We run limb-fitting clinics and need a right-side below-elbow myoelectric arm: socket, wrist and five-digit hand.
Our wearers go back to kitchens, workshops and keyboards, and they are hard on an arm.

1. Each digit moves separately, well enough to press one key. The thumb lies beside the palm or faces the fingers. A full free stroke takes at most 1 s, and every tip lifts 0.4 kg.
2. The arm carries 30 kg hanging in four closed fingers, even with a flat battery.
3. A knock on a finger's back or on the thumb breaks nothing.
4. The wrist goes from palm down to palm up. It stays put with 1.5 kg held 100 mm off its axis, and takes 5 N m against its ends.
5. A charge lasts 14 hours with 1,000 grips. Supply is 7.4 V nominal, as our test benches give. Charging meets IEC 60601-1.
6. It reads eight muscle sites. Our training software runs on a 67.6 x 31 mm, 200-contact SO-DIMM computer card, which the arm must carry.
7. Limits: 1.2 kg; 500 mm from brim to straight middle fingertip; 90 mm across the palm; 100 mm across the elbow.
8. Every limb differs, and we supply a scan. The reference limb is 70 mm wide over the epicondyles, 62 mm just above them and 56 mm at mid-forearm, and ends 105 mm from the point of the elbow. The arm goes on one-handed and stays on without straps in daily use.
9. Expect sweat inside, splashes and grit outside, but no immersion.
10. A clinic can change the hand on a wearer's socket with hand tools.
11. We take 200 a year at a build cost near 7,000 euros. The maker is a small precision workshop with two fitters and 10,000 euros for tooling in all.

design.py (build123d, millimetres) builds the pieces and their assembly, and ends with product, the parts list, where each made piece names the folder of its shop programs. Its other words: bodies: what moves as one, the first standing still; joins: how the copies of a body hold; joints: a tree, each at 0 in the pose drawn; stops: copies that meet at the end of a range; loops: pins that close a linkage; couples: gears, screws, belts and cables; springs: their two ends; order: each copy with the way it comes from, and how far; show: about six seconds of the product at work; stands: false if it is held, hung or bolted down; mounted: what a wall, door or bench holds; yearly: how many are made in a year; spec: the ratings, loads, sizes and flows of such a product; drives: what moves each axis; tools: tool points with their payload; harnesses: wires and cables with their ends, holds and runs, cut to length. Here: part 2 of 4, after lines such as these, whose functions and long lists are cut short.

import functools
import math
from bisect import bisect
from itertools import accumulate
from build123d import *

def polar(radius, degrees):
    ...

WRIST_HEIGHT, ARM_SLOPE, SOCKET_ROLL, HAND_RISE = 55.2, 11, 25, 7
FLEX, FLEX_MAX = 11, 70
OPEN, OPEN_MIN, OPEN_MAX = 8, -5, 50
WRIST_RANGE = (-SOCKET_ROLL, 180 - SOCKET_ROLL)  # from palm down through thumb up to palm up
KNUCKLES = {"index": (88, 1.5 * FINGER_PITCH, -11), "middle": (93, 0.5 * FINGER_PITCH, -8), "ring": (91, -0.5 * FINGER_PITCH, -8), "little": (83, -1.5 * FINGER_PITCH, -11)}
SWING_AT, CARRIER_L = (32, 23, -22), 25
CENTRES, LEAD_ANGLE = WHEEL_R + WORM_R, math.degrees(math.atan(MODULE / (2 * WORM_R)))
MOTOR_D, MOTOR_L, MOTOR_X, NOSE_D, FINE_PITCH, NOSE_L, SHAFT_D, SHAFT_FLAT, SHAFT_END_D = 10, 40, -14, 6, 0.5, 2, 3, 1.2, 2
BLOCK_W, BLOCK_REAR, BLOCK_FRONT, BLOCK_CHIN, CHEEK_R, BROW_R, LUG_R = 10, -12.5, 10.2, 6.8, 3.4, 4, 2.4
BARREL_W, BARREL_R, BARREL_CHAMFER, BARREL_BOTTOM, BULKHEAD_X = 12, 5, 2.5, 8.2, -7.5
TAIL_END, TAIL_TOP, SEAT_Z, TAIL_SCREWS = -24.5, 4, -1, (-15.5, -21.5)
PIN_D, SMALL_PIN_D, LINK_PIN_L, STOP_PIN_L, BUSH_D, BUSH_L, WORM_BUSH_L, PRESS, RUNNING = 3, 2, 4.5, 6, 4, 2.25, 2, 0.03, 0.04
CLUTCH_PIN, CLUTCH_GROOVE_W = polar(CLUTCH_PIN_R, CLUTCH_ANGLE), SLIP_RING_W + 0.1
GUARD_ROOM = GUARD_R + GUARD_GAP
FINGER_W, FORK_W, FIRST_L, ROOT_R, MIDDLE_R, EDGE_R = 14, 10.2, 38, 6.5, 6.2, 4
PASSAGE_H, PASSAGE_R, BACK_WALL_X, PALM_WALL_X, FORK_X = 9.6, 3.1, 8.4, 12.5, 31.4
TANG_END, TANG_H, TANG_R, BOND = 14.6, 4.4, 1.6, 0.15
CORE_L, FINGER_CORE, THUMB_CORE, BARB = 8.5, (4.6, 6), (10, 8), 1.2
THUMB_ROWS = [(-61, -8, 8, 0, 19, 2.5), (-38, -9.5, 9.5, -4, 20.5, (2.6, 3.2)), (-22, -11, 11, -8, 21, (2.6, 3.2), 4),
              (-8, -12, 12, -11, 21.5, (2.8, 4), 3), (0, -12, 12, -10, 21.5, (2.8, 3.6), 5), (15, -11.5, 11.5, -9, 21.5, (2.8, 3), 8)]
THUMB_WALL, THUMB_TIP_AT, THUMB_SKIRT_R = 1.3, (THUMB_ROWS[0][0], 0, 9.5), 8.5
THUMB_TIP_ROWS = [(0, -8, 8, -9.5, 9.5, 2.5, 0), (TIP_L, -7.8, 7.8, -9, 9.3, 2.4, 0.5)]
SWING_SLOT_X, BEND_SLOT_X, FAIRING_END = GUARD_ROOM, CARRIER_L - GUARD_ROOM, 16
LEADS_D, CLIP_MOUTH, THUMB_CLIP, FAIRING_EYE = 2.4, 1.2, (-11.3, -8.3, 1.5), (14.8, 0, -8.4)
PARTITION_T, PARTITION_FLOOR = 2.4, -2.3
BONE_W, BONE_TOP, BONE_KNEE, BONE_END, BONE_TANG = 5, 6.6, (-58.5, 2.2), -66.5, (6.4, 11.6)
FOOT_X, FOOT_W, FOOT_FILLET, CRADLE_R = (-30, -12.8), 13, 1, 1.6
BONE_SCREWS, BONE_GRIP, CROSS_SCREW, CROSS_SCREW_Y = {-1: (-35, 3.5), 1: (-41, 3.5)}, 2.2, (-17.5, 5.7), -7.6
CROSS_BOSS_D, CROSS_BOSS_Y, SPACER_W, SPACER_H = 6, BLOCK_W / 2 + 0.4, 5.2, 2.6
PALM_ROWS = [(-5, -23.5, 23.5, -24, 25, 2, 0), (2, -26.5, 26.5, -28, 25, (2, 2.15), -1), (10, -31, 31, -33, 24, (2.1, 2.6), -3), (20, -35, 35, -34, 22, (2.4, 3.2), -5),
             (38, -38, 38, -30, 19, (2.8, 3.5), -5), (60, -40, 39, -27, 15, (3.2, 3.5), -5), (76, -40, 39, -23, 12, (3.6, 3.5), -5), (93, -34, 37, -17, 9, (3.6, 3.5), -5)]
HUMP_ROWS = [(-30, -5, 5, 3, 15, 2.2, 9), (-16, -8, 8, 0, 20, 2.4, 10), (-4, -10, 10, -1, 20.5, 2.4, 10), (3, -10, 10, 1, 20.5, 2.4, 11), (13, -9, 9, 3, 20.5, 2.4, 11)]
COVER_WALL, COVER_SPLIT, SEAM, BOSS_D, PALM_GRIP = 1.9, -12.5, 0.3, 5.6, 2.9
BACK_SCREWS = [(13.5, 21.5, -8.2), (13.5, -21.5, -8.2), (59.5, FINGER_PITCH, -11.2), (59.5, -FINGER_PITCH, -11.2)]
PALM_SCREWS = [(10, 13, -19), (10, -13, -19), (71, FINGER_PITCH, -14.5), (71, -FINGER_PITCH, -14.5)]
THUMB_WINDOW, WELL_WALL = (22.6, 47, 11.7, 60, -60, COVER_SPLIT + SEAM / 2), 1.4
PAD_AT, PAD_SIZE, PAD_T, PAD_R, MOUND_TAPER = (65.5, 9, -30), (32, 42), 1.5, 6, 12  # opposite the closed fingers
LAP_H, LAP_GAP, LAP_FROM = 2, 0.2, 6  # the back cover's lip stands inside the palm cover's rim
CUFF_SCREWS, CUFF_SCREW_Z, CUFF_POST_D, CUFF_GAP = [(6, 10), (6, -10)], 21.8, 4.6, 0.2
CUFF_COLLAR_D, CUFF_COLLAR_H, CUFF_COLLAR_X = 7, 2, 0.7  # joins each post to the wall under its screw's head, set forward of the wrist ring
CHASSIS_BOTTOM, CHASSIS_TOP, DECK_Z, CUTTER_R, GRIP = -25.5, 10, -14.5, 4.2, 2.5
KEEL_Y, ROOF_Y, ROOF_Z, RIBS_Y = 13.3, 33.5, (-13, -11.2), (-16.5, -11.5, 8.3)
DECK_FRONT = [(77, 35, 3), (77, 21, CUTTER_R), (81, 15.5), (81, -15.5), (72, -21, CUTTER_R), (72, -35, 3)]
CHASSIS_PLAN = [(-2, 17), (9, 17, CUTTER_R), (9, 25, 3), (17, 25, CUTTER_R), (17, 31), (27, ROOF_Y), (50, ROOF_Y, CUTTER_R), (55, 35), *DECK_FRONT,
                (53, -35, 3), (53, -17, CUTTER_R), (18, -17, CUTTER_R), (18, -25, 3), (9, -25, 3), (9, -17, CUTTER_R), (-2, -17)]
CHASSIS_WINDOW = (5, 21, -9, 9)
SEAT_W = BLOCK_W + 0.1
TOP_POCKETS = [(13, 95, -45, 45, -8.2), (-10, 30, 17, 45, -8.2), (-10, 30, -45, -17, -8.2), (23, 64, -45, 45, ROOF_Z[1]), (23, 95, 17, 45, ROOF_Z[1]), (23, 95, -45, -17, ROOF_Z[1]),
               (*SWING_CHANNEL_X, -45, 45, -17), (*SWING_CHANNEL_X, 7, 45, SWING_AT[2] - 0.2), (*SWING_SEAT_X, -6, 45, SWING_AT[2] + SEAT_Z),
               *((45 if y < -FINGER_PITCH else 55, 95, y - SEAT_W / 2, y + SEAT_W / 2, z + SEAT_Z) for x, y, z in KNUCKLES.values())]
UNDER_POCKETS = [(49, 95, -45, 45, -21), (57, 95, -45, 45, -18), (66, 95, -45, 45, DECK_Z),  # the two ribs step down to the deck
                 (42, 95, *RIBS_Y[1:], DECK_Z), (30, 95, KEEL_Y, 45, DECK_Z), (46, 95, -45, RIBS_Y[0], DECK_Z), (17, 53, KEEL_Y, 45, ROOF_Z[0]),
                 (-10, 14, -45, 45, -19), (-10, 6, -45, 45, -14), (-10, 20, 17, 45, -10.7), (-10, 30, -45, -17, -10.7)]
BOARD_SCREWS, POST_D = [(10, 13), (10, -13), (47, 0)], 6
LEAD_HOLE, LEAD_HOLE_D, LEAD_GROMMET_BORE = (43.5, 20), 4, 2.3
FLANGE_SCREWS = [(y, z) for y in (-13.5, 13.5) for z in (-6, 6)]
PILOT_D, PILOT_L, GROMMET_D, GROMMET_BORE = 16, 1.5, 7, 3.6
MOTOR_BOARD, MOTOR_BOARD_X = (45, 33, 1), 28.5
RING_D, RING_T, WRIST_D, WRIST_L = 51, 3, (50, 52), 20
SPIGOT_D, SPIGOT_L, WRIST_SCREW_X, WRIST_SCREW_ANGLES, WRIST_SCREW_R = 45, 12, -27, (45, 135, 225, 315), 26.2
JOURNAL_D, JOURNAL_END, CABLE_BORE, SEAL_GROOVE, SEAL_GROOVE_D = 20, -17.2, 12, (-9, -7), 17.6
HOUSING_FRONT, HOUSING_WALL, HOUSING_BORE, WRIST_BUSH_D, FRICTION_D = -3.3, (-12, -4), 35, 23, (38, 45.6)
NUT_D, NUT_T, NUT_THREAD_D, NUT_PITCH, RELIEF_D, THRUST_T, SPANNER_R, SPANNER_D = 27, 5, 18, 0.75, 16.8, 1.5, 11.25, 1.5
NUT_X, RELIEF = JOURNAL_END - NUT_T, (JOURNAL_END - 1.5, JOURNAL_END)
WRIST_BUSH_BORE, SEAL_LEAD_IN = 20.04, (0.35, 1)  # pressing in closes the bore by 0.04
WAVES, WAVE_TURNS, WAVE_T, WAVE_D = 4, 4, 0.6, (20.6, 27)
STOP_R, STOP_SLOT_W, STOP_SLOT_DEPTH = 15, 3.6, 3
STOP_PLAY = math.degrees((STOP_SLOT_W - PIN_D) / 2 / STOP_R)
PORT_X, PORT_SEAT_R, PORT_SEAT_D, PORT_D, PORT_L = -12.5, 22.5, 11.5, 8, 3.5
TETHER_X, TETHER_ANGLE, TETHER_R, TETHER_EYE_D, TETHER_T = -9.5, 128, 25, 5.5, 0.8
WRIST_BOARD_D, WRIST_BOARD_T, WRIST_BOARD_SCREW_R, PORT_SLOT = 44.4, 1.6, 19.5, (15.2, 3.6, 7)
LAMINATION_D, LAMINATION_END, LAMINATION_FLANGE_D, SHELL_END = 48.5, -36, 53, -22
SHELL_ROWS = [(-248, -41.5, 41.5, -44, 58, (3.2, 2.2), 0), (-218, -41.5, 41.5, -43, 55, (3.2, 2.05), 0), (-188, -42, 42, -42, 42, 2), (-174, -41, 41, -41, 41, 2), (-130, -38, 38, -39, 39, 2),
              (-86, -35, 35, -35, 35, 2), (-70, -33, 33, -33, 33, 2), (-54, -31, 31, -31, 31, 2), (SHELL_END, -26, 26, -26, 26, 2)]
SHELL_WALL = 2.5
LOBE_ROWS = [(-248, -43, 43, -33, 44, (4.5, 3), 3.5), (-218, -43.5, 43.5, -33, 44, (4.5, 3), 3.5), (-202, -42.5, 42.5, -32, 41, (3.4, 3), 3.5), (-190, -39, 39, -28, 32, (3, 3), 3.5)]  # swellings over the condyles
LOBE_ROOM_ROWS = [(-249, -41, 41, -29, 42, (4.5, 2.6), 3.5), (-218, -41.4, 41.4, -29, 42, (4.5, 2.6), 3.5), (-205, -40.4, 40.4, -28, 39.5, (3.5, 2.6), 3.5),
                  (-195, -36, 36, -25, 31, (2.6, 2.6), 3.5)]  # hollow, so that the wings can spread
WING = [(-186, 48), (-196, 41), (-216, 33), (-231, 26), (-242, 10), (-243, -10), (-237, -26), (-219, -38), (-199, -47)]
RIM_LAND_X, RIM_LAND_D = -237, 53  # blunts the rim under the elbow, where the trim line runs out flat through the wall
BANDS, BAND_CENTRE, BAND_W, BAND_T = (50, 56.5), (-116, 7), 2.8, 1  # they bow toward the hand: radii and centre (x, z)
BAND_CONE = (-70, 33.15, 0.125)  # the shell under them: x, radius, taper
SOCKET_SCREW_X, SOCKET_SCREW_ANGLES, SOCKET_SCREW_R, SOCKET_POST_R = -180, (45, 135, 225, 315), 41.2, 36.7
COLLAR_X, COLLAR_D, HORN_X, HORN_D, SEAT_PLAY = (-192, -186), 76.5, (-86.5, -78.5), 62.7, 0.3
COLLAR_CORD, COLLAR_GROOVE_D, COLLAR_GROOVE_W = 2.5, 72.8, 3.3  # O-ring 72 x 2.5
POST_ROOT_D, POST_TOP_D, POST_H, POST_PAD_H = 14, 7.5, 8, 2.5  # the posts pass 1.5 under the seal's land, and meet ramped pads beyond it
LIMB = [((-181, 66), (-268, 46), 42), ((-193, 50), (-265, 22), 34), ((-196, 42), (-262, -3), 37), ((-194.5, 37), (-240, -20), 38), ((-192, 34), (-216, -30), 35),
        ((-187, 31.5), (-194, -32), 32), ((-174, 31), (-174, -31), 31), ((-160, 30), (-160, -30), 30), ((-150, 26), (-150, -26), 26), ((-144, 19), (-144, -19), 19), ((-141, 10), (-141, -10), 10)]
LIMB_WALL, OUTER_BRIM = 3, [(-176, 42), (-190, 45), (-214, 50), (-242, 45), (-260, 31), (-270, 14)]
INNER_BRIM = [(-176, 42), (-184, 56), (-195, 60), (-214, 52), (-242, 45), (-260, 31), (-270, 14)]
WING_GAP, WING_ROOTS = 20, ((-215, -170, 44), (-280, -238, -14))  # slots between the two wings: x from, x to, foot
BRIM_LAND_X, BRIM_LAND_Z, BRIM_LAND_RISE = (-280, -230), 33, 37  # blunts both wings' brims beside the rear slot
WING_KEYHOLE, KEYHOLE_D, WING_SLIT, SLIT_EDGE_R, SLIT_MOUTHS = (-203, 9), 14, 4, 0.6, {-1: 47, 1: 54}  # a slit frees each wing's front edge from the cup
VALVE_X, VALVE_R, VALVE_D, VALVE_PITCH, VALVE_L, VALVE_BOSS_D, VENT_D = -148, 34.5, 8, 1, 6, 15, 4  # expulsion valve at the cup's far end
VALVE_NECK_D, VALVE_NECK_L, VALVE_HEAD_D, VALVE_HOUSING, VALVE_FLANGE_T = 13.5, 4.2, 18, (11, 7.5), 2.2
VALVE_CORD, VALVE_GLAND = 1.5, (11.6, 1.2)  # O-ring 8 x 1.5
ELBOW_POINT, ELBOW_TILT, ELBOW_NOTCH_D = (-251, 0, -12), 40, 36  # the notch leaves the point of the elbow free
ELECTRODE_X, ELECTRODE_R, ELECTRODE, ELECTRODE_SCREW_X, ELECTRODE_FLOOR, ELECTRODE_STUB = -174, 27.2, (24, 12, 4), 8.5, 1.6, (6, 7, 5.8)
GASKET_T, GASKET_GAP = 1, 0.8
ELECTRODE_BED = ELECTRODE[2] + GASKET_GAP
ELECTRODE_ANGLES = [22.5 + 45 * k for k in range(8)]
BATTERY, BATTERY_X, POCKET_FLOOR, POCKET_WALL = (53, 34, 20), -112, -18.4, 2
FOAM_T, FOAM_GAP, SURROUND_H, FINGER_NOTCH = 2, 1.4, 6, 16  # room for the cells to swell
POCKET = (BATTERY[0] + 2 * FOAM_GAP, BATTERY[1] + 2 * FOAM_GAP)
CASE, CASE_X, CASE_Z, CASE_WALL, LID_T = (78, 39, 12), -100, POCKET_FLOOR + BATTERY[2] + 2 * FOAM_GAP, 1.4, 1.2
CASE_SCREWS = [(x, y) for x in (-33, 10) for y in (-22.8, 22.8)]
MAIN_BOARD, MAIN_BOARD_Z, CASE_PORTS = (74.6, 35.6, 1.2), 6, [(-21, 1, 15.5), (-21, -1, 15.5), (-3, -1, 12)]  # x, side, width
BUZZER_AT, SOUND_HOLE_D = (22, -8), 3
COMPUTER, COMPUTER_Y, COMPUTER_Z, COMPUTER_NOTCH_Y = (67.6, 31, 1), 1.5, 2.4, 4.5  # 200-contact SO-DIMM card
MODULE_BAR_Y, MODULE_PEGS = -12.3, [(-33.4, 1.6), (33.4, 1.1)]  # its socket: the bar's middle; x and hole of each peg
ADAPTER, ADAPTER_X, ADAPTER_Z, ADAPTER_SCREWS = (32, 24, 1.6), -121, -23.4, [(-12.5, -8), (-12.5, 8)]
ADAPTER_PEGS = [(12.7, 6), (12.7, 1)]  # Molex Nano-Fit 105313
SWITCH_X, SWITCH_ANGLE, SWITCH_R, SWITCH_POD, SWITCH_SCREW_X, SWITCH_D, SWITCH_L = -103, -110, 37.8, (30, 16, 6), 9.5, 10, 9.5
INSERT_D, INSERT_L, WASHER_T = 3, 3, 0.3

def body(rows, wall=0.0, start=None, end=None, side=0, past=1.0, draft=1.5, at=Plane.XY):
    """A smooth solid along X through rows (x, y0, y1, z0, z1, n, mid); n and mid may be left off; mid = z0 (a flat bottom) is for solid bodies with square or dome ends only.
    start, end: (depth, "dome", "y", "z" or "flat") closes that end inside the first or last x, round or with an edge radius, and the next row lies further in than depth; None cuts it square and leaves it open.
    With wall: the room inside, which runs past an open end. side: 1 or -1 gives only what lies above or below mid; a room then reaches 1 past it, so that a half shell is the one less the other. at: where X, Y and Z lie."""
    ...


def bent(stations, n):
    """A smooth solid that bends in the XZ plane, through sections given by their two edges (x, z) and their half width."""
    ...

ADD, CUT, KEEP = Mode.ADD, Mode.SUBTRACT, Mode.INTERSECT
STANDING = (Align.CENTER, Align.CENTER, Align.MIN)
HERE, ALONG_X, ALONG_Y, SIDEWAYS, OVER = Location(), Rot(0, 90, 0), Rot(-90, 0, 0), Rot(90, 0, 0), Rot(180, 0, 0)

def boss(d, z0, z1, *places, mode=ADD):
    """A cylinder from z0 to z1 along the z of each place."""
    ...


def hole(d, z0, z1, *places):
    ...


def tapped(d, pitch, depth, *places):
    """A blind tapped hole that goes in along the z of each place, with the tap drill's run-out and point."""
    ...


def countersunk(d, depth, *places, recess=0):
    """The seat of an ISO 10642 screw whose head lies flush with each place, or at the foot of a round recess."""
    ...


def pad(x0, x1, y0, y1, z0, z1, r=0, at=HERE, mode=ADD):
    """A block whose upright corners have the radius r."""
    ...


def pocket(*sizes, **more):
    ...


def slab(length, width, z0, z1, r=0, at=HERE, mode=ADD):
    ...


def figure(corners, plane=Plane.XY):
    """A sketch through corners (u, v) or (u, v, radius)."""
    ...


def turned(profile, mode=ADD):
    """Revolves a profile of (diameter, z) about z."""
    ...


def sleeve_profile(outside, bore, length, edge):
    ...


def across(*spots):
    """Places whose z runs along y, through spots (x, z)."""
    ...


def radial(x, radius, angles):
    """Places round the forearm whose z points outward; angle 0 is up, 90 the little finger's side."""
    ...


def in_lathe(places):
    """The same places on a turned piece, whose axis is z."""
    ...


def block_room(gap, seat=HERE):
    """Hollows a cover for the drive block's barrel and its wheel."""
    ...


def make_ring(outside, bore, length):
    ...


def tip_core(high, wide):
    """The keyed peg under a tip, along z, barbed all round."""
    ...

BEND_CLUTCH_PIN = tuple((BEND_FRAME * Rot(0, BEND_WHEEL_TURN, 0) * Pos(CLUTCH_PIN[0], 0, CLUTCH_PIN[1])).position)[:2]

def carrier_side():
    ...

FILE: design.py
def carrier_plan():
    with BuildSketch() as plan:
        with Locations((CARRIER_L, 0)):
            Circle(FINGER_W / 2)
            Rectangle(CARRIER_L + ROOT_R + 0.5, FINGER_W, align=(Align.MAX, Align.CENTER))
        with Locations((SWING_SLOT_X - 15, 0)):
            RectangleRounded(30, FORK_W, PASSAGE_R, mode=CUT)
    return plan.sketch


def make_thumb_carrier():
    """Two crossed forks, each pinned to a clutch hub."""
    with BuildPart() as piece:
        extrude(Plane.XZ * carrier_side(), FINGER_W, both=True)
        extrude(carrier_plan(), FINGER_W, both=True, mode=KEEP)
        hole(PIN_D, -FINGER_W, FINGER_W, *across((0, 0)), Pos(CARRIER_L, 0))
        hole(SMALL_PIN_D, -FINGER_W, FINGER_W, *across(CLUTCH_PIN), Pos(*BEND_CLUTCH_PIN))
    return piece.part


def make_thumb_fairing():
    """The ball of the thumb: it covers the carrier and leads the wires toward the swing axis."""
    with BuildPart() as piece:
        pad(-8.7, 11, -11, 8.7, 6.2, FAIRING_END, 3, ALONG_X)
        fillet(piece.faces().sort_by(Axis.X)[-1].edges(), 0.8)
        slab(FINGER_W + 2 * BOND, FINGER_W + 2 * BOND, 0, CARRIER_L, at=ALONG_X, mode=CUT)
        pocket(2, 9.8, -9.8, 3, 0, FAIRING_EYE[0] - 1.2, 1.8, ALONG_X)
        pocket(0, BLOCK_FRONT + 0.8, -20, 20, 1, 20)
        hole(2 * GUARD_ROOM, -FORK_W / 2, FORK_W / 2, ALONG_Y, Pos(CARRIER_L, 0))
        pocket(0, -FAIRING_EYE[2] + LEADS_D / 2, -LEADS_D / 2, LEADS_D / 2, 0, CARRIER_L, 1, ALONG_X)
    return piece.part


THUMB_TIP_SEAT = Pos(*THUMB_TIP_AT) * ALONG_X.inverse()


def carrier_sweep(radius, turn):
    """Side view of a fan about the bend axis, tangent to a circle, between the carrier's two end positions."""
    first, last = OPEN_MAX - 90 + turn, OPEN_MIN - 90 - turn
    ends = [Vector(*polar(radius, first)) + Vector(*polar(90, first + 90 - 2 * turn)), Vector(*polar(radius, last)) + Vector(*polar(90, last - 90 + 2 * turn))]
    middle = (first + last) / 2 + 2 * turn
    with BuildSketch(Plane.XZ, mode=Mode.PRIVATE) as fan:
        with BuildLine():
            ThreePointArc(polar(radius, first), polar(radius, middle), polar(radius, last))
            Polyline(polar(radius, last), ends[1], polar(120, middle + 180), ends[0], polar(radius, first))
        make_face()
    return fan.sketch


def bone_profile():
    (x, z), (low, high), floor = BONE_KNEE, BONE_TANG, SEAT_Z - GRIP
    return figure([(FOOT_X[1], floor), (FOOT_X[1], 0), (TAIL_END - 2.5, BONE_TOP, 2), (x, BONE_TOP, CRADLE_R), (x, high, 1), (BONE_END, high, 1), (BONE_END, low, 1),
                   (x - 3, low, CRADLE_R), (x, z, 2), (FOOT_X[0], floor, 5)])


def make_thumb_bone():
    """Carries the tip's load to the drive block: its foot cradles the block's tail, and its tang reaches into the tip."""
    with BuildPart() as piece:
        extrude(Plane.XZ * bone_profile(), FOOT_W / 2, both=True)
        for side in (-1, 1):
            pocket(BONE_END - 5, FOOT_X[0], *sorted((side * BONE_W / 2, side * FOOT_W)), -10, 20, FOOT_FILLET)
        pocket(TAIL_END - CRADLE_R, 0, -SEAT_W / 2, SEAT_W / 2, SEAT_Z, 20, CRADLE_R)
        hole(2.4, SEAT_Z - GRIP, SEAT_Z, *(Pos(x, 0) for x in TAIL_SCREWS))
        hole(2, -BONE_W, BONE_W, *across(*BONE_SCREWS.values()))
    return piece.part


BONE_SCREW_SEATS = {side: Pos(x, side * (BONE_W / 2 + BONE_GRIP), z) * Rot(-90 * side, 0, 0) for side, (x, z) in BONE_SCREWS.items()}
CROSS_SCREW_SEAT, CROSS_INSERT_SEAT = (Pos(CROSS_SCREW[0], y, CROSS_SCREW[1]) * SIDEWAYS for y in (CROSS_SCREW_Y, CROSS_BOSS_Y))


def thumb_half(side):
    """One side of the thumb's cover, with a partition that shuts the motor's room. It is screwed to the bone, a cross screw draws both halves together clear of the block, and the tip binds their pegs round the tang."""
    room, half = lambda wall: body(THUMB_ROWS[:-1], wall, draft=0, past=-2), sorted((0.05 * side, 15 * side))
    cross, = across(CROSS_SCREW)
    with BuildPart(mode=Mode.PRIVATE) as fittings:
        pad(TAIL_END - 3, TAIL_END - 0.7, *half, -10, PARTITION_FLOOR)
        pad(TAIL_END - 3, THUMB_CLIP[0], *half, SEAT_Z - GRIP, PARTITION_FLOOR)
        pad(THUMB_CLIP[0] - PARTITION_T / 2, THUMB_CLIP[0] + PARTITION_T / 2, *half, SEAT_Z - GRIP, 25)
        pocket(FOOT_X[0], FOOT_X[1] + 0.3, -FOOT_W / 2 - 0.3, FOOT_W / 2 + 0.3, SEAT_Z - GRIP - 0.2, 0)
        pocket(FOOT_X[1], 0, -BLOCK_W / 2 - 0.3, BLOCK_W / 2 + 0.3, SEAT_Z - 0.3, 0)
        pocket(FOOT_X[1], 0, -BARREL_W / 2 - 0.3, BARREL_W / 2 + 0.3, -0.3, CENTRES)
        block_room(0.3)
        hole(2 * GUARD_ROOM, -FORK_W / 2, FORK_W / 2, ALONG_Y)
        boss(BOSS_D + 0.6, -BONE_GRIP, 10, BONE_SCREW_SEATS[side])
        boss(CROSS_BOSS_D, *sorted((side * CROSS_BOSS_Y, side * 15)), cross)
        if side < 0:
            slab(SPACER_W, SPACER_H, -CROSS_BOSS_Y, CROSS_BOSS_Y, at=cross)  # a forked spacer between tail and motor, on which the other half seats
            slab(2.4, CROSS_BOSS_D, -CROSS_BOSS_Y, CROSS_BOSS_Y, at=cross, mode=CUT)
            hole(LEADS_D, -2, 2, Pos(*THUMB_CLIP) * ALONG_X)
            slab(4, CLIP_MOUTH, 0, 3, at=Pos(*THUMB_CLIP) * ALONG_Y, mode=CUT)
        add(room(THUMB_WALL / 2), mode=KEEP)
    bone_room = Plane.XZ * offset(bone_profile(), 0.1)
    with BuildPart() as piece:
        add(body(THUMB_ROWS, end=(9, "dome"), draft=0))
        add(room(THUMB_WALL), mode=CUT)
        block_room(0.3)
        hole(2 * GUARD_ROOM, -FORK_W / 2, FORK_W / 2, ALONG_Y)
        extrude(carrier_sweep(THUMB_SKIRT_R, 0), 20, both=True, mode=KEEP)
        extrude(carrier_sweep(FINGER_W / 2 + 0.6, 90), 9.6 if side < 0 else 7.5, both=True, mode=CUT)
        add(THUMB_TIP_SEAT * tip_core(*THUMB_CORE))
        pocket(-90, 30, *sorted((0.05 * side, -30 * side)), -30, 30)
        pocket(TAIL_END - 0.5, 0, -FOOT_W / 2 - 1, FOOT_W / 2 + 1, -15, SEAT_Z - GRIP, 3)
        extrude(bone_room, BONE_W / 2, both=True, mode=CUT)
        add(fittings.part)
        for seat in [BONE_SCREW_SEATS[side], CROSS_SCREW_SEAT][:1 + (side < 0)]:
            hole(2.4, -3, 0, seat)
            hole(4.2, 0, 10, seat)
        if side > 0:
            hole(INSERT_D, -INSERT_L - 1.2, 0, CROSS_INSERT_SEAT)
    return piece.part


def thumb_tip_skin():
    return body(THUMB_TIP_ROWS, end=(11, "dome"), draft=0, at=Plane(ALONG_X.inverse()))


def make_thumb_tip():
    with BuildPart() as piece:
        add(thumb_tip_skin())
        add(tip_core(*THUMB_CORE), mode=CUT)
    return piece.part


def make_upper_thumb_half():
    return thumb_half(1)


def make_lower_thumb_half():
    return thumb_half(-1)


# ---------------------------------------------------------------- Palm

PLATFORM = Rot(0, HAND_RISE, 0)
SEATS = [*(Pos(*at) for at in KNUCKLES.values()), Pos(*SWING_AT) * Rot(0, 0, 90)]
SEAT_SCREWS = [seat * Pos(x, 0, SEAT_Z) for seat in SEATS for x in TAIL_SCREWS]
PAD_SEAT, CUFF_SEATS = Pos(*PAD_AT) * OVER, [Pos(x, y, CUFF_SCREW_Z) for x, y in CUFF_SCREWS]


def make_chassis():
    """Wrist platform, keel under the swing drive, a roof over the thumb's well, and the deck with four finger seats, which two ribs tie to the keel."""
    through = [*SEAT_SCREWS, *(Pos(*at) for at in BACK_SCREWS)]
    with BuildPart() as piece:
        extrude(figure(CHASSIS_PLAN, Plane.XY.offset(CHASSIS_BOTTOM)), CHASSIS_TOP - CHASSIS_BOTTOM, dir=(0, 0, 1))
        pocket(*CHASSIS_WINDOW, CHASSIS_BOTTOM, CHASSIS_TOP, CUTTER_R)
        for *plan, floor in TOP_POCKETS:
            pocket(*plan, floor, CHASSIS_TOP, CUTTER_R)
        for *plan, floor in UNDER_POCKETS:
            pocket(*plan, CHASSIS_BOTTOM, floor, CUTTER_R)
        boss(POST_D, DECK_Z, CHASSIS_TOP, Pos(*BOARD_SCREWS[2]))
        hole(80, -10, 0, PLATFORM * ALONG_X)
        hole(PILOT_D, 0, PILOT_L + 0.3, PLATFORM * ALONG_X)
        hole(GROMMET_D, 0, 8, PLATFORM * ALONG_X)
        tapped(3, 0.5, 6, *(PLATFORM * Pos(0, y, z) * ALONG_X for y, z in FLANGE_SCREWS))
        tapped(2, 0.4, 5, *(Pos(x, y, CHASSIS_TOP) * OVER for x, y in BOARD_SCREWS + CUFF_SCREWS), *(Pos(*at) for at in PALM_SCREWS))
        hole(2.4, -GRIP, 0.1, *through)
        hole(4.2, -GRIP - 4, -GRIP, *through)
        hole(LEAD_HOLE_D, DECK_Z, 0, Pos(*LEAD_HOLE))
    return piece.part


def palm_skin(wall=0):
    return body(PALM_ROWS, wall, end=(11, "dome"), draft=0)


def finger_sweep():
    """Side view of the room that a finger's root needs."""
    r = ROOT_R + 0.8
    low = Vector(*polar(r, -90 - FLEX_MAX - 3))
    with BuildSketch(Plane.XZ, mode=Mode.PRIVATE) as fan:
        Polygon((-r, BLOCK_CHIN + 0.3), (-r, -1), tuple(low)[:2], tuple(low + Vector(*polar(30, -FLEX_MAX - 3)))[:2], (30, -30), (30, BLOCK_CHIN + 0.3), align=None)
    return fan.sketch


def palm_mound():
    with BuildPart(mode=Mode.PRIVATE) as mound:
        for depth in (0, COVER_SPLIT - PAD_AT[2] - 1):
            more = 0.5 + depth * math.tan(math.radians(MOUND_TAPER))
            with BuildSketch(Plane(PAD_SEAT).offset(-depth)):
                RectangleRounded(PAD_SIZE[0] + 2 * more, PAD_SIZE[1] + 2 * more, PAD_R + more)
        loft()
    return mound.part


def seam_lap(gap):
    """What lies inside the middle of the wall, just under the seam."""
    with BuildPart(mode=Mode.PRIVATE) as lap:
        add(palm_skin(COVER_WALL / 2 + gap))
        pad(LAP_FROM + gap, KNUCKLES["little"][0] - ROOT_R - 5 - gap, -60, 60, COVER_SPLIT - LAP_H + gap, COVER_SPLIT + 1, mode=KEEP)
    return lap.part


def chassis_room():
    """The chassis seen from above, with a seam all round."""
    with BuildSketch(mode=Mode.PRIVATE) as plan:
        add(figure(CHASSIS_PLAN))
        offset(amount=SEAM, kind=Kind.INTERSECTION)
    return plan.sketch


def palm_room():
    """The room for motors and board. It ends at the deck's front edge, where the covers form a wall round the four blocks."""
    with BuildSketch(mode=Mode.PRIVATE) as behind:
        add(figure([(-20, 60), (DECK_FRONT[0][0], 60), *DECK_FRONT[1:-1], (DECK_FRONT[-1][0], -60), (-20, -60)]))
        offset(amount=SEAM, kind=Kind.INTERSECTION)
    with BuildPart(mode=Mode.PRIVATE) as room:
        add(palm_skin(COVER_WALL))
        extrude(behind.sketch, 60, both=True, mode=KEEP)
    return room.part


@functools.cache
def hand_shell():
    """Both covers in one: the palm's skin, four knuckle humps and the mound under the pad, hollow, with solid webs between the fingers' openings."""
    hump = body(HUMP_ROWS, end=(7, "dome"), draft=0)
    with BuildPart(mode=Mode.PRIVATE) as shell:
        add(palm_skin())
        for seat in SEATS[:4]:
            add(seat * hump)
        add(palm_mound())
        add(palm_room(), mode=CUT)
        for seat in SEATS[:4]:
            block_room(0.3, seat)
            pocket(MOTOR_X - 2, 0, -BARREL_W / 2 - 0.3, BARREL_W / 2 + 0.3, COVER_SPLIT - seat.position.Z, CENTRES, at=seat)
            extrude(seat * finger_sweep(), FINGER_W / 2 + 0.6, both=True, mode=CUT)
        pocket(*THUMB_WINDOW, 2)
        hole(90, -15, CUFF_GAP, PLATFORM * ALONG_X)
    return shell.part


def make_back_cover():
    seats = [Pos(*at) for at in BACK_SCREWS]
    with BuildPart(mode=Mode.PRIVATE) as posts:
        pad(THUMB_WINDOW[0] - WELL_WALL - 2, THUMB_WINDOW[1] + WELL_WALL + 1, 30, 60, THUMB_WINDOW[5], THUMB_WINDOW[5] + WELL_WALL)  # a ledge out to the roof's edge
        extrude(chassis_room(), 30, both=True, mode=CUT)
        boss(BOSS_D, 0, 40, *seats)
        boss(CUFF_POST_D, CHASSIS_TOP - CUFF_SCREW_Z, 5, *CUFF_SEATS)
        boss(CUFF_COLLAR_D, -CUFF_COLLAR_H, 5, *(seat * Pos(CUFF_COLLAR_X, 0) for seat in CUFF_SEATS))
        add(palm_skin(COVER_WALL / 2), mode=KEEP)
    with BuildPart(mode=Mode.PRIVATE) as below:
        pad(-20, 130, -60, 60, -60, COVER_SPLIT + SEAM / 2)
        add(seam_lap(LAP_GAP / 2), mode=CUT)
    with BuildPart() as piece:
        add(hand_shell())
        add(below.part, mode=CUT)
        add(posts.part)
        hole(INSERT_D, 0, INSERT_L + 1.5, *seats)
        countersunk(2, CUFF_SCREW_Z - CHASSIS_TOP, *CUFF_SEATS, recess=3)
    return piece.part


def thumb_well():
    """Walls round the thumb's window, up to the chassis' keel and roof: what comes in there stays out of the palm."""
    x0, x1, y0, y1, z0, _ = THUMB_WINDOW
    with BuildPart(mode=Mode.PRIVATE) as well:
        pad(x0 - WELL_WALL, x1 + WELL_WALL, y0 - WELL_WALL, y1, z0, ROOF_Z[0] - SEAM)
        add(palm_skin(COVER_WALL + LAP_GAP), mode=KEEP)
        pad(x0 - WELL_WALL, x1 + WELL_WALL, y0 - WELL_WALL, y1, z0, COVER_SPLIT - LAP_H - LAP_GAP)
        add(palm_skin(COVER_WALL / 2), mode=KEEP)
        pocket(*THUMB_WINDOW, 2)
        pocket(0, 60, 0, KEEL_Y + SEAM, CHASSIS_BOTTOM - SEAM, 0)
    return well.part


def make_palm_cover():
    seats = [Pos(*at) for at in PALM_SCREWS]
    with BuildPart(mode=Mode.PRIVATE) as posts:
        boss(BOSS_D + 1.2, -30, 0, *seats)
        add(palm_skin(COVER_WALL / 2), mode=KEEP)
    with BuildPart() as piece:
        add(hand_shell())
        pocket(-20, 130, -60, 60, COVER_SPLIT - SEAM / 2, 60)
        add(seam_lap(-LAP_GAP / 2), mode=CUT)
        add(thumb_well())
        add(posts.part)
        hole(2.4, -PALM_GRIP, 0, *seats)
        hole(4.4, -30, -PALM_GRIP, *seats)
    return piece.part


def make_palm_pad():
    with BuildPart() as piece:
        slab(*PAD_SIZE, 0, PAD_T, PAD_R)
        hole(5, -30, 0, PAD_SEAT.inverse() * Pos(*PALM_SCREWS[2]))
    return piece.part


def make_motor_board():
    with BuildPart() as piece:
        slab(*MOTOR_BOARD[:2], 0, MOTOR_BOARD[2], 2)
        hole(2.2, 0, MOTOR_BOARD[2], *(Pos(x - MOTOR_BOARD_X, y) for x, y in BOARD_SCREWS))
        hole(CUFF_POST_D + 0.6, 0, MOTOR_BOARD[2], *(Pos(x - MOTOR_BOARD_X, y) for x, y in CUFF_SCREWS))
    return piece.part


# ---------------------------------------------------------------- Wrist

HOUSING_END = -WRIST_L - SPIGOT_L
SPIGOT_PROFILE = [(CABLE_BORE + 1, NUT_X), (NUT_THREAD_D - 1.2, NUT_X), (NUT_THREAD_D, NUT_X + 0.6), (NUT_THREAD_D, JOURNAL_END), (JOURNAL_D - 0.48, JOURNAL_END),
                  (JOURNAL_D - 0.08, JOURNAL_END + 0.6), (JOURNAL_D - 0.08, -RING_T), (RING_D - 1, -RING_T), (RING_D, 0.5 - RING_T), (RING_D, -0.5), (RING_D - 1, 0), (PILOT_D - 0.06, 0),
                  (PILOT_D - 0.06, PILOT_L - 0.4), (PILOT_D - 0.86, PILOT_L), (CABLE_BORE + 1, PILOT_L), (CABLE_BORE, PILOT_L - 0.5), (CABLE_BORE, NUT_X + 0.5)]
SPIGOT_GROOVES = [(RELIEF_D, *RELIEF), (SEAL_GROOVE_D, *SEAL_GROOVE)]
HOUSING_PROFILE = [(HOUSING_BORE + 0.6, HOUSING_END), (SPIGOT_D - 1.1, HOUSING_END), (SPIGOT_D - 0.1, HOUSING_END + 0.5), (SPIGOT_D - 0.1, -WRIST_L), (WRIST_D[1], -WRIST_L),
                   (WRIST_D[0], HOUSING_FRONT - 0.3), (WRIST_D[0] - 0.6, HOUSING_FRONT), (FRICTION_D[1] + 0.4, HOUSING_FRONT), (FRICTION_D[1] + 0.4, HOUSING_WALL[1]),
                   (WRIST_BUSH_D + 0.8, HOUSING_WALL[1]), (WRIST_BUSH_D, HOUSING_WALL[1] - 0.4), (WRIST_BUSH_D, HOUSING_WALL[0]), (HOUSING_BORE, HOUSING_WALL[0]),
                   (HOUSING_BORE, HOUSING_END + 0.3)]
WRIST_BUSH_PROFILE = sleeve_profile(WRIST_BUSH_D + 2 * PRESS, WRIST_BUSH_BORE, HOUSING_WALL[1] - HOUSING_WALL[0], 0.4)
NUT_PROFILE = sleeve_profile(NUT_D, NUT_THREAD_D, NUT_T, 0.3)
LAMINATION_PROFILE = [(SPIGOT_D, LAMINATION_END), (LAMINATION_D - 1, LAMINATION_END), (LAMINATION_D, LAMINATION_END + 0.5), (LAMINATION_D, SHELL_END),
                      (LAMINATION_FLANGE_D, SHELL_END), (LAMINATION_FLANGE_D, -WRIST_L - 0.4), (LAMINATION_FLANGE_D - 0.8, -WRIST_L), (SPIGOT_D + 1, -WRIST_L), (SPIGOT_D, -WRIST_L - 0.5)]
FLANGE_SEATS = [Pos(-RING_T, y, z) * ALONG_X.inverse() for y, z in FLANGE_SCREWS]
WRIST_SCREW_SEATS = radial(WRIST_SCREW_X, WRIST_SCREW_R, WRIST_SCREW_ANGLES)
PORT_SEAT, = radial(PORT_X, PORT_SEAT_R, [90])
TETHER_SEAT, = radial(TETHER_X, TETHER_R, [TETHER_ANGLE])
WRIST_BOARD_SCREWS = [(-WRIST_BOARD_SCREW_R, 0), (WRIST_BOARD_SCREW_R, 0)]

def make_wrist_spigot():
    """Its flange is the bright ring; the hand turns with it."""
    with BuildPart() as piece:
        turned(SPIGOT_PROFILE)
        for d, z0, z1 in SPIGOT_GROOVES:
            revolve(figure([(d / 2, z0), (JOURNAL_D, z0), (JOURNAL_D, z1), (d / 2, z1)], Plane.XZ), Axis.Z, mode=CUT)
        countersunk(3, RING_T, *in_lathe(FLANGE_SEATS))
        hole(PIN_D, -RING_T, 0, Pos(-STOP_R, 0))
    return piece.part


def stop_slot():
    with BuildSketch() as slot:
        with BuildLine(mode=Mode.PRIVATE):
            arc = CenterArc((0, 0), STOP_R, 180 + SOCKET_ROLL + WRIST_RANGE[0] + STOP_PLAY, WRIST_RANGE[1] - WRIST_RANGE[0] - 2 * STOP_PLAY)
        SlotArc(arc, STOP_SLOT_W)
    return slot.sketch


def make_wrist_housing():
    port, tether = in_lathe([PORT_SEAT, TETHER_SEAT])
    with BuildPart() as piece:
        turned(HOUSING_PROFILE)
        extrude(Pos(0, 0, HOUSING_WALL[1]) * stop_slot(), STOP_SLOT_DEPTH, dir=(0, 0, -1), mode=CUT)
        hole(3, -10, 0, *in_lathe(WRIST_SCREW_SEATS))
        tapped(2, 0.4, 4.5, *(Pos(x, y, HOUSING_END) for x, y in WRIST_BOARD_SCREWS))
        hole(TETHER_EYE_D + 0.5, 0, 3, tether)
        tapped(2, 0.4, 4.5, tether * OVER)
        hole(PORT_SEAT_D, 0, 6, port)
        hole(PORT_D, -PORT_L - 1, 0, port)
        hole(PORT_D - FINE_PITCH, -PORT_L - 3, 0, port)
    return piece.part


def make_wrist_bush():
    with BuildPart() as piece:
        turned(WRIST_BUSH_PROFILE)
        with Locations((0, 0, HOUSING_WALL[1] - HOUSING_WALL[0] - SEAL_LEAD_IN[1])):
            Cone(WRIST_BUSH_BORE / 2, WRIST_BUSH_BORE / 2 + SEAL_LEAD_IN[0], SEAL_LEAD_IN[1], align=STANDING, mode=CUT)
    return piece.part


def make_friction_washer():
    return make_ring(FRICTION_D[1], FRICTION_D[0], -RING_T - HOUSING_WALL[1])


def make_thrust_washer():
    return make_ring(NUT_D, JOURNAL_D + 0.3, THRUST_T)


def make_wave_spring():
    """Four turns, crest to crest. Its 360 N are more than the hand's rated pull and give the wrist 2.1 N m of friction; 0.1 of wear takes off 6%."""
    high = (HOUSING_WALL[0] - THRUST_T - JOURNAL_END + (WAVE_TURNS - 1) * 0.03) / WAVE_TURNS
    cut = figure([(WAVE_D[0] / 2, 0), (WAVE_D[1] / 2, 0), (WAVE_D[1] / 2, WAVE_T), (WAVE_D[0] / 2, WAVE_T)], Plane.XZ)
    wave = loft([Rot(0, 0, angle) * Pos(0, 0, (high - WAVE_T) * math.sin(math.radians(WAVES * angle / 2)) ** 2) * cut for angle in range(0, 360 // WAVES + 1, 5)])
    with BuildPart() as piece:
        for turn in range(WAVE_TURNS):
            with PolarLocations(0, WAVES, turn * 180 / WAVES):
                add(Pos(0, 0, turn * (high - 0.03)) * wave)
    return piece.part


def make_ring_nut():
    """Tightened with a pin spanner against the journal's shoulder, which sets the spring's height."""
    with BuildPart() as piece:
        turned(NUT_PROFILE)
        hole(SPANNER_D, 0, NUT_T, Pos(SPANNER_R, 0), Pos(-SPANNER_R, 0))
    return piece.part


def make_lamination_ring():
    with BuildPart() as piece:
        turned(LAMINATION_PROFILE)
        hole(3.4, -6, 0, *in_lathe(WRIST_SCREW_SEATS))
    return piece.part


def make_wrist_board():
    with BuildPart() as piece:
        boss(WRIST_BOARD_D, 0, WRIST_BOARD_T)
        hole(GROMMET_D, 0, WRIST_BOARD_T)
        hole(2.2, 0, WRIST_BOARD_T, *(Pos(*at) for at in WRIST_BOARD_SCREWS))
        slab(PORT_SLOT[2], PORT_SLOT[1], 0, WRIST_BOARD_T, 1, Pos(0, -PORT_SLOT[0]), CUT)
    return piece.part


def make_charging_port():
    with BuildPart() as piece:
        turned([(0, -PORT_L), (PORT_D, -PORT_L), (PORT_D, 0), (11, 0), (11, 3), (10.2, 3.4), (6, 3.4), (6, 0), (0, 0)])
        boss(0.9, 0, 0.6, *(Pos(*polar(1.7, 90 * k)) for k in range(4)))
    return piece.part


def make_port_cap():
    """Plug with a tab to pinch, on a tether that is screwed to the wrist."""
    eye = PORT_SEAT.inverse() * TETHER_SEAT
    arm, lie = Pos(0, 0, -PORT_SEAT_R) * ALONG_X, 2 * (PORT_SEAT_R + 4)
    with BuildSketch(mode=Mode.PRIVATE) as strap:
        SlotCenterPoint((eye.position.X / 2, eye.position.Y / 2), (0, 0), 2.5)
    with BuildPart() as piece:
        boss(lie + 2 * TETHER_T, -8, 8, arm)
        hole(lie, -8, 8, arm)
        extrude(strap.sketch, 10, both=True, mode=KEEP)
        turned([(0, 1), (5.6, 1), (6.1, 1.4), (6.1, 3.4), (8, 3.4), (8, 4.5), (7, 5), (0, 5)])
        extrude(figure([(-0.6, 4), (0.6, 4), (0.6, 7), (1.1, 7.5), (0.6, 8.4), (-0.6, 8.4), (-1.1, 7.5), (-0.6, 7)], Plane.XZ), 3, both=True)
        boss(TETHER_EYE_D, 0, 3 * TETHER_T, eye)
        hole(4, 2 * TETHER_T, 4, eye)
        hole(2.2, 0, 4, eye)
    return piece.part


def make_o_ring():
    with BuildPart() as piece:
        Torus(SEAL_GROOVE_D / 2 + 0.7, 0.75)
    return piece.part


def make_grommet(d, bore, length):
    with BuildPart() as piece:
        turned([(bore, -length), (d - 0.6, -length), (d + 0.1, 0.6 - length), (d + 0.1, 0), (d + 2, 0), (d + 2, 1), (bore, 1)])
    return piece.part


# ---------------------------------------------------------------- Socket

SOCKET_SCREW_SEATS = radial(SOCKET_SCREW_X, SOCKET_SCREW_R, SOCKET_SCREW_ANGLES)
SOCKET_POSTS = radial(SOCKET_SCREW_X, SOCKET_POST_R, SOCKET_SCREW_ANGLES)
ELECTRODE_SEATS = radial(ELECTRODE_X, ELECTRODE_R, ELECTRODE_ANGLES)
ELECTRODE_SCREWS = [seat * Pos(side * ELECTRODE_SCREW_X, 0, ELECTRODE_BED + ELECTRODE_FLOOR) for seat in ELECTRODE_SEATS for side in (-1, 1)]
VALVE_SEAT, = radial(VALVE_X, VALVE_R, [180])
SWITCH_SEAT, = radial(SWITCH_X, SWITCH_R, [SWITCH_ANGLE])
SWITCH_SCREWS = [SWITCH_SEAT * Pos(side * SWITCH_SCREW_X, 0) for side in (-1, 1)]
CASE_SEAT, ADAPTER_SEAT = Pos(CASE_X, 0, CASE_Z), Pos(ADAPTER_X, 0, ADAPTER_Z) * OVER
CASE_POSTS, ADAPTER_POSTS = [CASE_SEAT * Pos(*at) for at in CASE_SCREWS], [ADAPTER_SEAT * Pos(*at) for at in ADAPTER_SCREWS]


def trimmed(line, side=0):
    """Cuts away what lies above and behind a trim line, seen from the side: on the side +y or -y, or on both."""
    with BuildSketch(Plane.XZ, mode=Mode.PRIVATE) as waste:
        with BuildLine():
            Spline(*line)
            Polyline(line[-1], (-290, line[-1][1]), (-290, 70), (line[0][0], 70), line[0])
        make_face()
    extrude(waste.sketch, 60, dir=(0, side or 1, 0), both=not side, mode=CUT)


def shell_seat(d, x0, x1):
    """A true bore in the tapered wall, with a lead-in toward the elbow."""
    r = (d + SEAT_PLAY) / 2
    revolve(figure([(x0 - 2, r + 3), (x0 - 2, r + 1.2), (x0, r), (x1, r), (x1, r + 2)]), Axis.X)


def make_outer_shell():
    with BuildPart() as piece:
        add(body(SHELL_ROWS, draft=0))
        add(body(LOBE_ROWS, draft=0))
        add(body(SHELL_ROWS, SHELL_WALL, draft=0), mode=CUT)
        add(body(LOBE_ROOM_ROWS, draft=0), mode=CUT)
        shell_seat(COLLAR_D, COLLAR_X[0], SOCKET_SCREW_X + 5)
        shell_seat(HORN_D, *HORN_X)
        with Locations(*(post * Pos(0, 0, SEAT_PLAY) for post in SOCKET_POSTS)):
            Cone(POST_TOP_D / 2, POST_ROOT_D / 2, POST_PAD_H, align=STANDING)
        boss(VALVE_HEAD_D + 3.4, 0.5, 3.5, VALVE_SEAT)
        hole(VALVE_NECK_D + 1, 0, 10, VALVE_SEAT)
        hole(VALVE_HEAD_D + 0.6, VALVE_NECK_L - FOAM_GAP, 10, VALVE_SEAT)
        boss(LAMINATION_D + 4, LAMINATION_END - 1, WRIST_SCREW_X, ALONG_X)
        hole(LAMINATION_D + 2 * BOND, LAMINATION_END - 3, 0, ALONG_X)
        trimmed(WING)
        hole(RIM_LAND_D, -60, 0, Pos(RIM_LAND_X, 0))
        slab(*SWITCH_POD[:2], -SWITCH_POD[2], 0, 7, SWITCH_SEAT)
        hole(SWITCH_D + 0.5, -10, 0, SWITCH_SEAT)
        hole(INSERT_D, -INSERT_L - 1.5, 0, *SWITCH_SCREWS)
        countersunk(3, 5, *WRIST_SCREW_SEATS, *SOCKET_SCREW_SEATS)
    return piece.part


def band(bow):
    ends = [(x, BAND_CONE[1] - BAND_CONE[2] * (x - BAND_CONE[0])) for x in (-100, -50)]
    axis, = across(BAND_CENTRE)
    with BuildPart() as piece:
        revolve(figure([*ends, *((x, r + BAND_T) for x, r in ends[::-1])]), Axis.X)
        boss(2 * bow + BAND_W, -50, 50, axis, mode=KEEP)
        hole(2 * bow - BAND_W, -50, 50, axis)
    return piece.part


def make_large_band():
    return band(BANDS[0])


def make_small_band():
    return band(BANDS[1])


def limb_room():
    """The wearer's side of the inner socket: open at the brim, shut at the far end."""
    stations = []
    for k, (front, back, half) in enumerate(LIMB):
        a, b = Vector(*front), Vector(*back)
        inward = (b - a).normalized()
        cap = max(0, k - len(LIMB) + 4) / 3
        shift = Vector(-LIMB_WALL * cap, 0) + Vector(0, 0.5 * (k == 0))
        thick = LIMB_WALL * (1 - 0.7 * cap**2)
        stations.append((tuple(a + inward * thick + shift)[:2], tuple(b - inward * thick + shift)[:2], half - thick))
    return bent(stations, 2)


def socket_horns():
    """What is left of a bulkhead between the computing case and the cable ways."""
    side = POCKET[1] / 2 + POCKET_WALL
    with BuildPart(mode=Mode.PRIVATE) as horns:
        boss(HORN_D, *HORN_X, ALONG_X)
        chamfer(horns.edges().filter_by(GeomType.CIRCLE).sort_by(Axis.X)[-1], 0.8)
        pocket(*HORN_X, -14, 14, -40, 40)
        pocket(*HORN_X, -CASE[1] / 2 - SEAT_PLAY, CASE[1] / 2 + SEAT_PLAY, CASE_Z, 40)
        pocket(*HORN_X, -40, 40, CASE_Z + CASE[2] + 2, 40)
        for y0, y1 in ((-40, -side), (side, 40)):
            pocket(*HORN_X, y0, y1, -17, -4)
    return horns.part


def wing_slits():
    """Each runs from a keyhole up to the brim, where it rounds the wing's corner."""
    x, z = WING_KEYHOLE
    rear, front = x - WING_SLIT / 2, x + WING_SLIT / 2
    hole(KEYHOLE_D, -60, 60, *across(WING_KEYHOLE))
    for side, top in SLIT_MOUTHS.items():
        extrude(figure([(rear, z), (front, z), (front, 70), (rear - 30, 70), (rear - 30, top + 12), (rear, top, 6)], Plane.XZ), 60, dir=(0, side, 0), mode=CUT)


def slit_edges(socket):
    """The slits pass through the wall at a slant: their sharp edges are the inner one on each wing and the outer one on the cup."""
    edges = []
    for side, sharp in ((-1, min), (1, max)):
        x = WING_KEYHOLE[0] + side * WING_SLIT / 2
        for face in socket.faces().filter_by(Plane.YZ).filter_by_position(Axis.X, x - 0.1, x + 0.1):
            edges.append(sharp(face.edges().sort_by(SortBy.LENGTH)[-2:], key=lambda edge: abs(edge.center().Y)))
    return edges


def brim_lands():
    """The rear slot's mouth flares, so that the brim ends there in a land and not in a feather edge."""
    out, rise = polar(30, BRIM_LAND_RISE)
    half = [(WING_GAP / 2 - out / 5, BRIM_LAND_Z - rise / 5), (WING_GAP / 2 + out, BRIM_LAND_Z + rise)]
    flare = figure([*half, *((-y, z) for y, z in half[::-1])], Plane.YZ.offset(BRIM_LAND_X[0]))
    extrude(flare, BRIM_LAND_X[1] - BRIM_LAND_X[0], dir=(1, 0, 0), mode=CUT)


def make_inner_socket():
    """Its two wings spring 4 each over the epicondyles, with about 25 N, and hang the arm on them; it carries the electrode seats and the battery pocket. The brim is rounded by hand at the fitting."""
    length, width = POCKET
    front = BATTERY_X + length / 2
    with BuildPart() as piece:
        add(bent(LIMB, 2))
        for seat in ELECTRODE_SEATS:
            slab(ELECTRODE[0] + 3.4, ELECTRODE[1] + 3.4, -0.5, ELECTRODE_BED + ELECTRODE_FLOOR, 4.5, seat)
        with Locations(*(post * Pos(0, 0, -POST_H) for post in SOCKET_POSTS)):
            Cone(POST_ROOT_D / 2, POST_TOP_D / 2, POST_H, align=STANDING)
        pad(-156, front + POCKET_WALL, -width / 2 - POCKET_WALL, width / 2 + POCKET_WALL, POCKET_FLOOR - POCKET_WALL, CASE_Z, 2)
        for x, y in CASE_SCREWS[::2]:
            slab(BOSS_D, 2 * abs(y) + BOSS_D, -6, 0, 2.7, CASE_SEAT * Pos(x, 0))
        boss(BOSS_D, ADAPTER_Z - POCKET_FLOOR, 0, *ADAPTER_POSTS)
        add(socket_horns())
        boss(VALVE_BOSS_D, -VALVE_R - POCKET_FLOOR, -VALVE_FLANGE_T, VALVE_SEAT)
        land = (COLLAR_X[1] - COLLAR_X[0] - COLLAR_GROOVE_W) / 2
        boss(COLLAR_GROOVE_D, *COLLAR_X, ALONG_X)
        boss(COLLAR_D, 0, land, *(Pos(x, 0) * ALONG_X for x in (COLLAR_X[0], COLLAR_X[1] - land)))
        add(limb_room(), mode=CUT)
        for x0, x1, foot in WING_ROOTS:
            pocket(-90, -foot, -WING_GAP / 2, WING_GAP / 2, x0, x1, 0.4 * WING_GAP, ALONG_X)
        wing_slits()
        hole(VENT_D, -VALVE_R / 2, 0, VALVE_SEAT)
        hole(VALVE_HOUSING[0] + 2 * BOND, -VALVE_HOUSING[1] - 0.3, 0, VALVE_SEAT)
        hole(ELBOW_NOTCH_D, -10, 15, Pos(*ELBOW_POINT) * Rot(0, ELBOW_TILT, 0))
        trimmed(OUTER_BRIM, -1)
        trimmed(INNER_BRIM, 1)
        brim_lands()
        fillet(slit_edges(piece), SLIT_EDGE_R)
        for seat in ELECTRODE_SEATS:
            slab(ELECTRODE[0] + 0.5, ELECTRODE[1] + 0.5, -4, ELECTRODE_BED, 3.2, seat, CUT)
            slab(ELECTRODE_STUB[0] + 0.6, ELECTRODE_STUB[1] + 0.6, 0, 10, 0.6, seat, CUT)
        countersunk(2, 2, *ELECTRODE_SCREWS)
        slab(length, width, POCKET_FLOOR, CASE_Z, 1, Pos(BATTERY_X, 0), CUT)
        pocket(front - 1, front + 3, -FINGER_NOTCH / 2, FINGER_NOTCH / 2, POCKET_FLOOR + 4, CASE_Z)
        hole(INSERT_D, -INSERT_L - 1, 0, *CASE_POSTS, *ADAPTER_POSTS)
        hole(INSERT_D + 1, -6.5, 0, *SOCKET_POSTS)
    return piece.part


def make_electrode():
    """Three dry contacts toward the skin, and a socket on a stub that passes through the wall."""
    top = ELECTRODE[2] + ELECTRODE_STUB[2]
    with BuildPart() as piece:
        slab(*ELECTRODE[:2], 0, ELECTRODE[2], 3)
        slab(*ELECTRODE_STUB[:2], 0, top, 0.5)
        for x in (-8, 0, 8):
            slab(4, 9, -0.6, 0, 1.5, Pos(x, 0))
        pocket(0.4, 4, -2.1, 2.1, top - 3.3, top - 0.4)
        hole(2, 0.8, ELECTRODE[2], Pos(-ELECTRODE_SCREW_X, 0), Pos(ELECTRODE_SCREW_X, 0))
    return piece.part


def make_electrode_gasket():
    """Squeezed by a fifth behind the electrode, round its stub and both screws."""
    with BuildPart() as piece:
        slab(*ELECTRODE[:2], 0, GASKET_T, 3)
        slab(*ELECTRODE_STUB[:2], 0, GASKET_T, 0.5, mode=CUT)
        hole(2.2, 0, GASKET_T, Pos(-ELECTRODE_SCREW_X, 0), Pos(ELECTRODE_SCREW_X, 0))
    return piece.part


def make_expulsion_valve():
    """Lets the air out as the limb goes in; its button lets air back for taking the arm off."""
    top = VALVE_NECK_L + 1.8
    with BuildPart() as piece:
        turned([(0, -VALVE_L), (VALVE_D - 1, -VALVE_L), (VALVE_D, 0.5 - VALVE_L), (VALVE_D, 0), (VALVE_NECK_D, 0), (VALVE_NECK_D, VALVE_NECK_L), (VALVE_HEAD_D, VALVE_NECK_L),
                (VALVE_HEAD_D, top - 0.8), (VALVE_HEAD_D - 2, top), (9, top), (9, top - 2), (8, top - 2), (8, top), (7, top + 0.5), (0, top + 0.5)])
        hole(VENT_D, -VALVE_L, 0)
        hole(SPANNER_D, top - 1.5, top, Pos(6.5, 0), Pos(-6.5, 0))
    return piece.part


def make_valve_housing():
    """Sold with the valve, and bonded into the socket."""
    with BuildPart() as piece:
        boss(VALVE_BOSS_D, -VALVE_FLANGE_T, 0)
        boss(VALVE_HOUSING[0], -VALVE_HOUSING[1], 0)
        hole(VALVE_D, -VALVE_HOUSING[1], 0)
        hole(VALVE_GLAND[0], -VALVE_GLAND[1], 0)
    return piece.part


def make_valve_seal():
    with BuildPart() as piece:
        Torus((VALVE_D + VALVE_CORD) / 2, VALVE_CORD / 2)
    return piece.part


def make_valve_gasket():
    """Closed-cell foam under the valve's head, which keeps the shell sealed."""
    return make_ring(VALVE_HEAD_D, VALVE_NECK_D, FOAM_T)


def make_collar_seal():
    with BuildPart() as piece:
        Torus((COLLAR_GROOVE_D + COLLAR_CORD) / 2 - 0.05, COLLAR_CORD / 2)
    return piece.part


def make_battery():
    """Its pull tab lies folded on top."""
    with BuildPart() as piece:
        slab(*BATTERY[:2], 0, BATTERY[2])
        fillet(piece.edges(), 2)
        pad(2.5 - BATTERY[0] / 2, 0, -6, 6, BATTERY[2], BATTERY[2] + 0.1, 1)
    return piece.part


def make_battery_pad():
    with BuildPart() as piece:
        slab(BATTERY[0] - 8, BATTERY[1] - 8, 0, FOAM_T, 3)
    return piece.part


def make_battery_surround():
    with BuildPart() as piece:
        slab(*POCKET, 0, SURROUND_H, 1.5)
        slab(POCKET[0] - 2 * FOAM_T, POCKET[1] - 2 * FOAM_T, 0, SURROUND_H, 1.5, mode=CUT)
    return piece.part


def case_plan(z0, z1):
    slab(*CASE[:2], z0, z1, 2.5)
    for x, y in CASE_SCREWS[::2]:
        slab(BOSS_D, 2 * abs(y) + BOSS_D, z0, z1, 2.7, Pos(x, 0))


def make_computing_case():
    inside = (CASE[0] - 2 * CASE_WALL, CASE[1] - 2 * CASE_WALL)
    with BuildPart() as piece:
        case_plan(0, CASE[2])
        slab(*inside, MAIN_BOARD_Z, CASE[2], 1.2, mode=CUT)
        slab(inside[0] - 2.2, inside[1] - 2.2, LID_T, CASE[2], 1, mode=CUT)
        for x, side, width in CASE_PORTS:
            slab(width, 8, LID_T, MAIN_BOARD_Z + 0.3, at=Pos(x, side * CASE[1] / 2), mode=CUT)
        hole(2.4, 0, CASE[2], *(Pos(*at) for at in CASE_SCREWS))
        hole(SOUND_HOLE_D, 0, LID_T, Pos(*BUZZER_AT))
    return piece.part


def make_computing_lid():
    """Its two ribs hold the main board down on the case's ledge."""
    with BuildPart() as piece:
        case_plan(0, LID_T)
        for side in (-1, 1):
            slab(1, MAIN_BOARD[1] - 4, MAIN_BOARD_Z + MAIN_BOARD[2] - CASE[2], 0, at=Pos(side * (MAIN_BOARD[0] / 2 - 0.5), 0))
        hole(2.4, 0, LID_T, *(Pos(*at) for at in CASE_SCREWS))
    return piece.part


def make_main_board():
    with BuildPart() as piece:
        slab(*MAIN_BOARD[:2], 0, MAIN_BOARD[2], 1.5)
        for x, d in MODULE_PEGS:
            hole(d, 0, MAIN_BOARD[2], Pos(x, -MODULE_BAR_Y))
    return piece.part


def make_module_socket():
    """SO-DIMM socket: a slotted bar on two pegs, and two latch arms."""
    edge = COMPUTER_Y - COMPUTER[1] / 2
    with BuildPart() as piece:
        pad(-36, 36, MODULE_BAR_Y - 3.3, 10.5, 0, 4.4)
        pocket(-COMPUTER[0] / 2 + 0.5, COMPUTER[0] / 2 - 0.5, MODULE_BAR_Y + 3.3, 11, 0, 5)
        pocket(-COMPUTER[0] / 2, COMPUTER[0] / 2, edge, 11, COMPUTER_Z, COMPUTER_Z + COMPUTER[2])
        boss(2, 0, 4, *(Pos(side * (COMPUTER[0] / 2 + 0.6), COMPUTER_Y + COMPUTER_NOTCH_Y) for side in (-1, 1)))
        for x, d in MODULE_PEGS:
            boss(d - 0.1, -0.9, 0, Pos(x, MODULE_BAR_Y))
    return piece.part


def make_computer_module():
    with BuildPart() as piece:
        slab(*COMPUTER[:2], 0, COMPUTER[2], 0.5)
        for x, size in ((0, 14), (-19, 11), (20, 9)):
            slab(size, size, 0, COMPUTER[2] + 1.1, at=Pos(x, 2))
        hole(2, 0, COMPUTER[2], *(Pos(side * COMPUTER[0] / 2, COMPUTER_NOTCH_Y) for side in (-1, 1)))
    return piece.part


def make_adapter_board():
    with BuildPart() as piece:
        slab(*ADAPTER[:2], 0, ADAPTER[2], 2)
        hole(2.2, 0, ADAPTER[2], *(Pos(*at) for at in ADAPTER_SCREWS))
        hole(1.6, 0, ADAPTER[2], *(Pos(*at) for at in ADAPTER_PEGS))
    return piece.part


def make_power_switch():
    with BuildPart() as piece:
        slab(SWITCH_POD[0] - 3, SWITCH_POD[1] - 3, 0, 1.5, 6)
        turned([(0, -SWITCH_L), (SWITCH_D, -SWITCH_L), (SWITCH_D, 2.2), (SWITCH_D - 2, 2.2), (SWITCH_D - 2, 3), (SWITCH_D - 4, 3.6), (0, 3.6)])
        hole(2.2, 0, 2, Pos(-SWITCH_SCREW_X, 0), Pos(SWITCH_SCREW_X, 0))
    return piece.part


# ---------------------------------------------------------------- Fasteners

def key_socket(flats, top, depth):
    with BuildSketch(Plane.XY.offset(top), mode=Mode.PRIVATE) as hexagon:
        RegularPolygon(flats / 2, 6, major_radius=False)
    extrude(hexagon.sketch, -depth, mode=CUT)


def make_cap_screw(length):
    """ISO 4762 M2."""
    with BuildPart() as piece:
        turned([(0, -length), (1.5, -length), (2, 0.25 - length), (2, 0), (3.8, 0), (3.8, 1.8), (3.5, 2), (0, 2)])
        key_socket(1.5, 2, 1.1)
    return piece.part
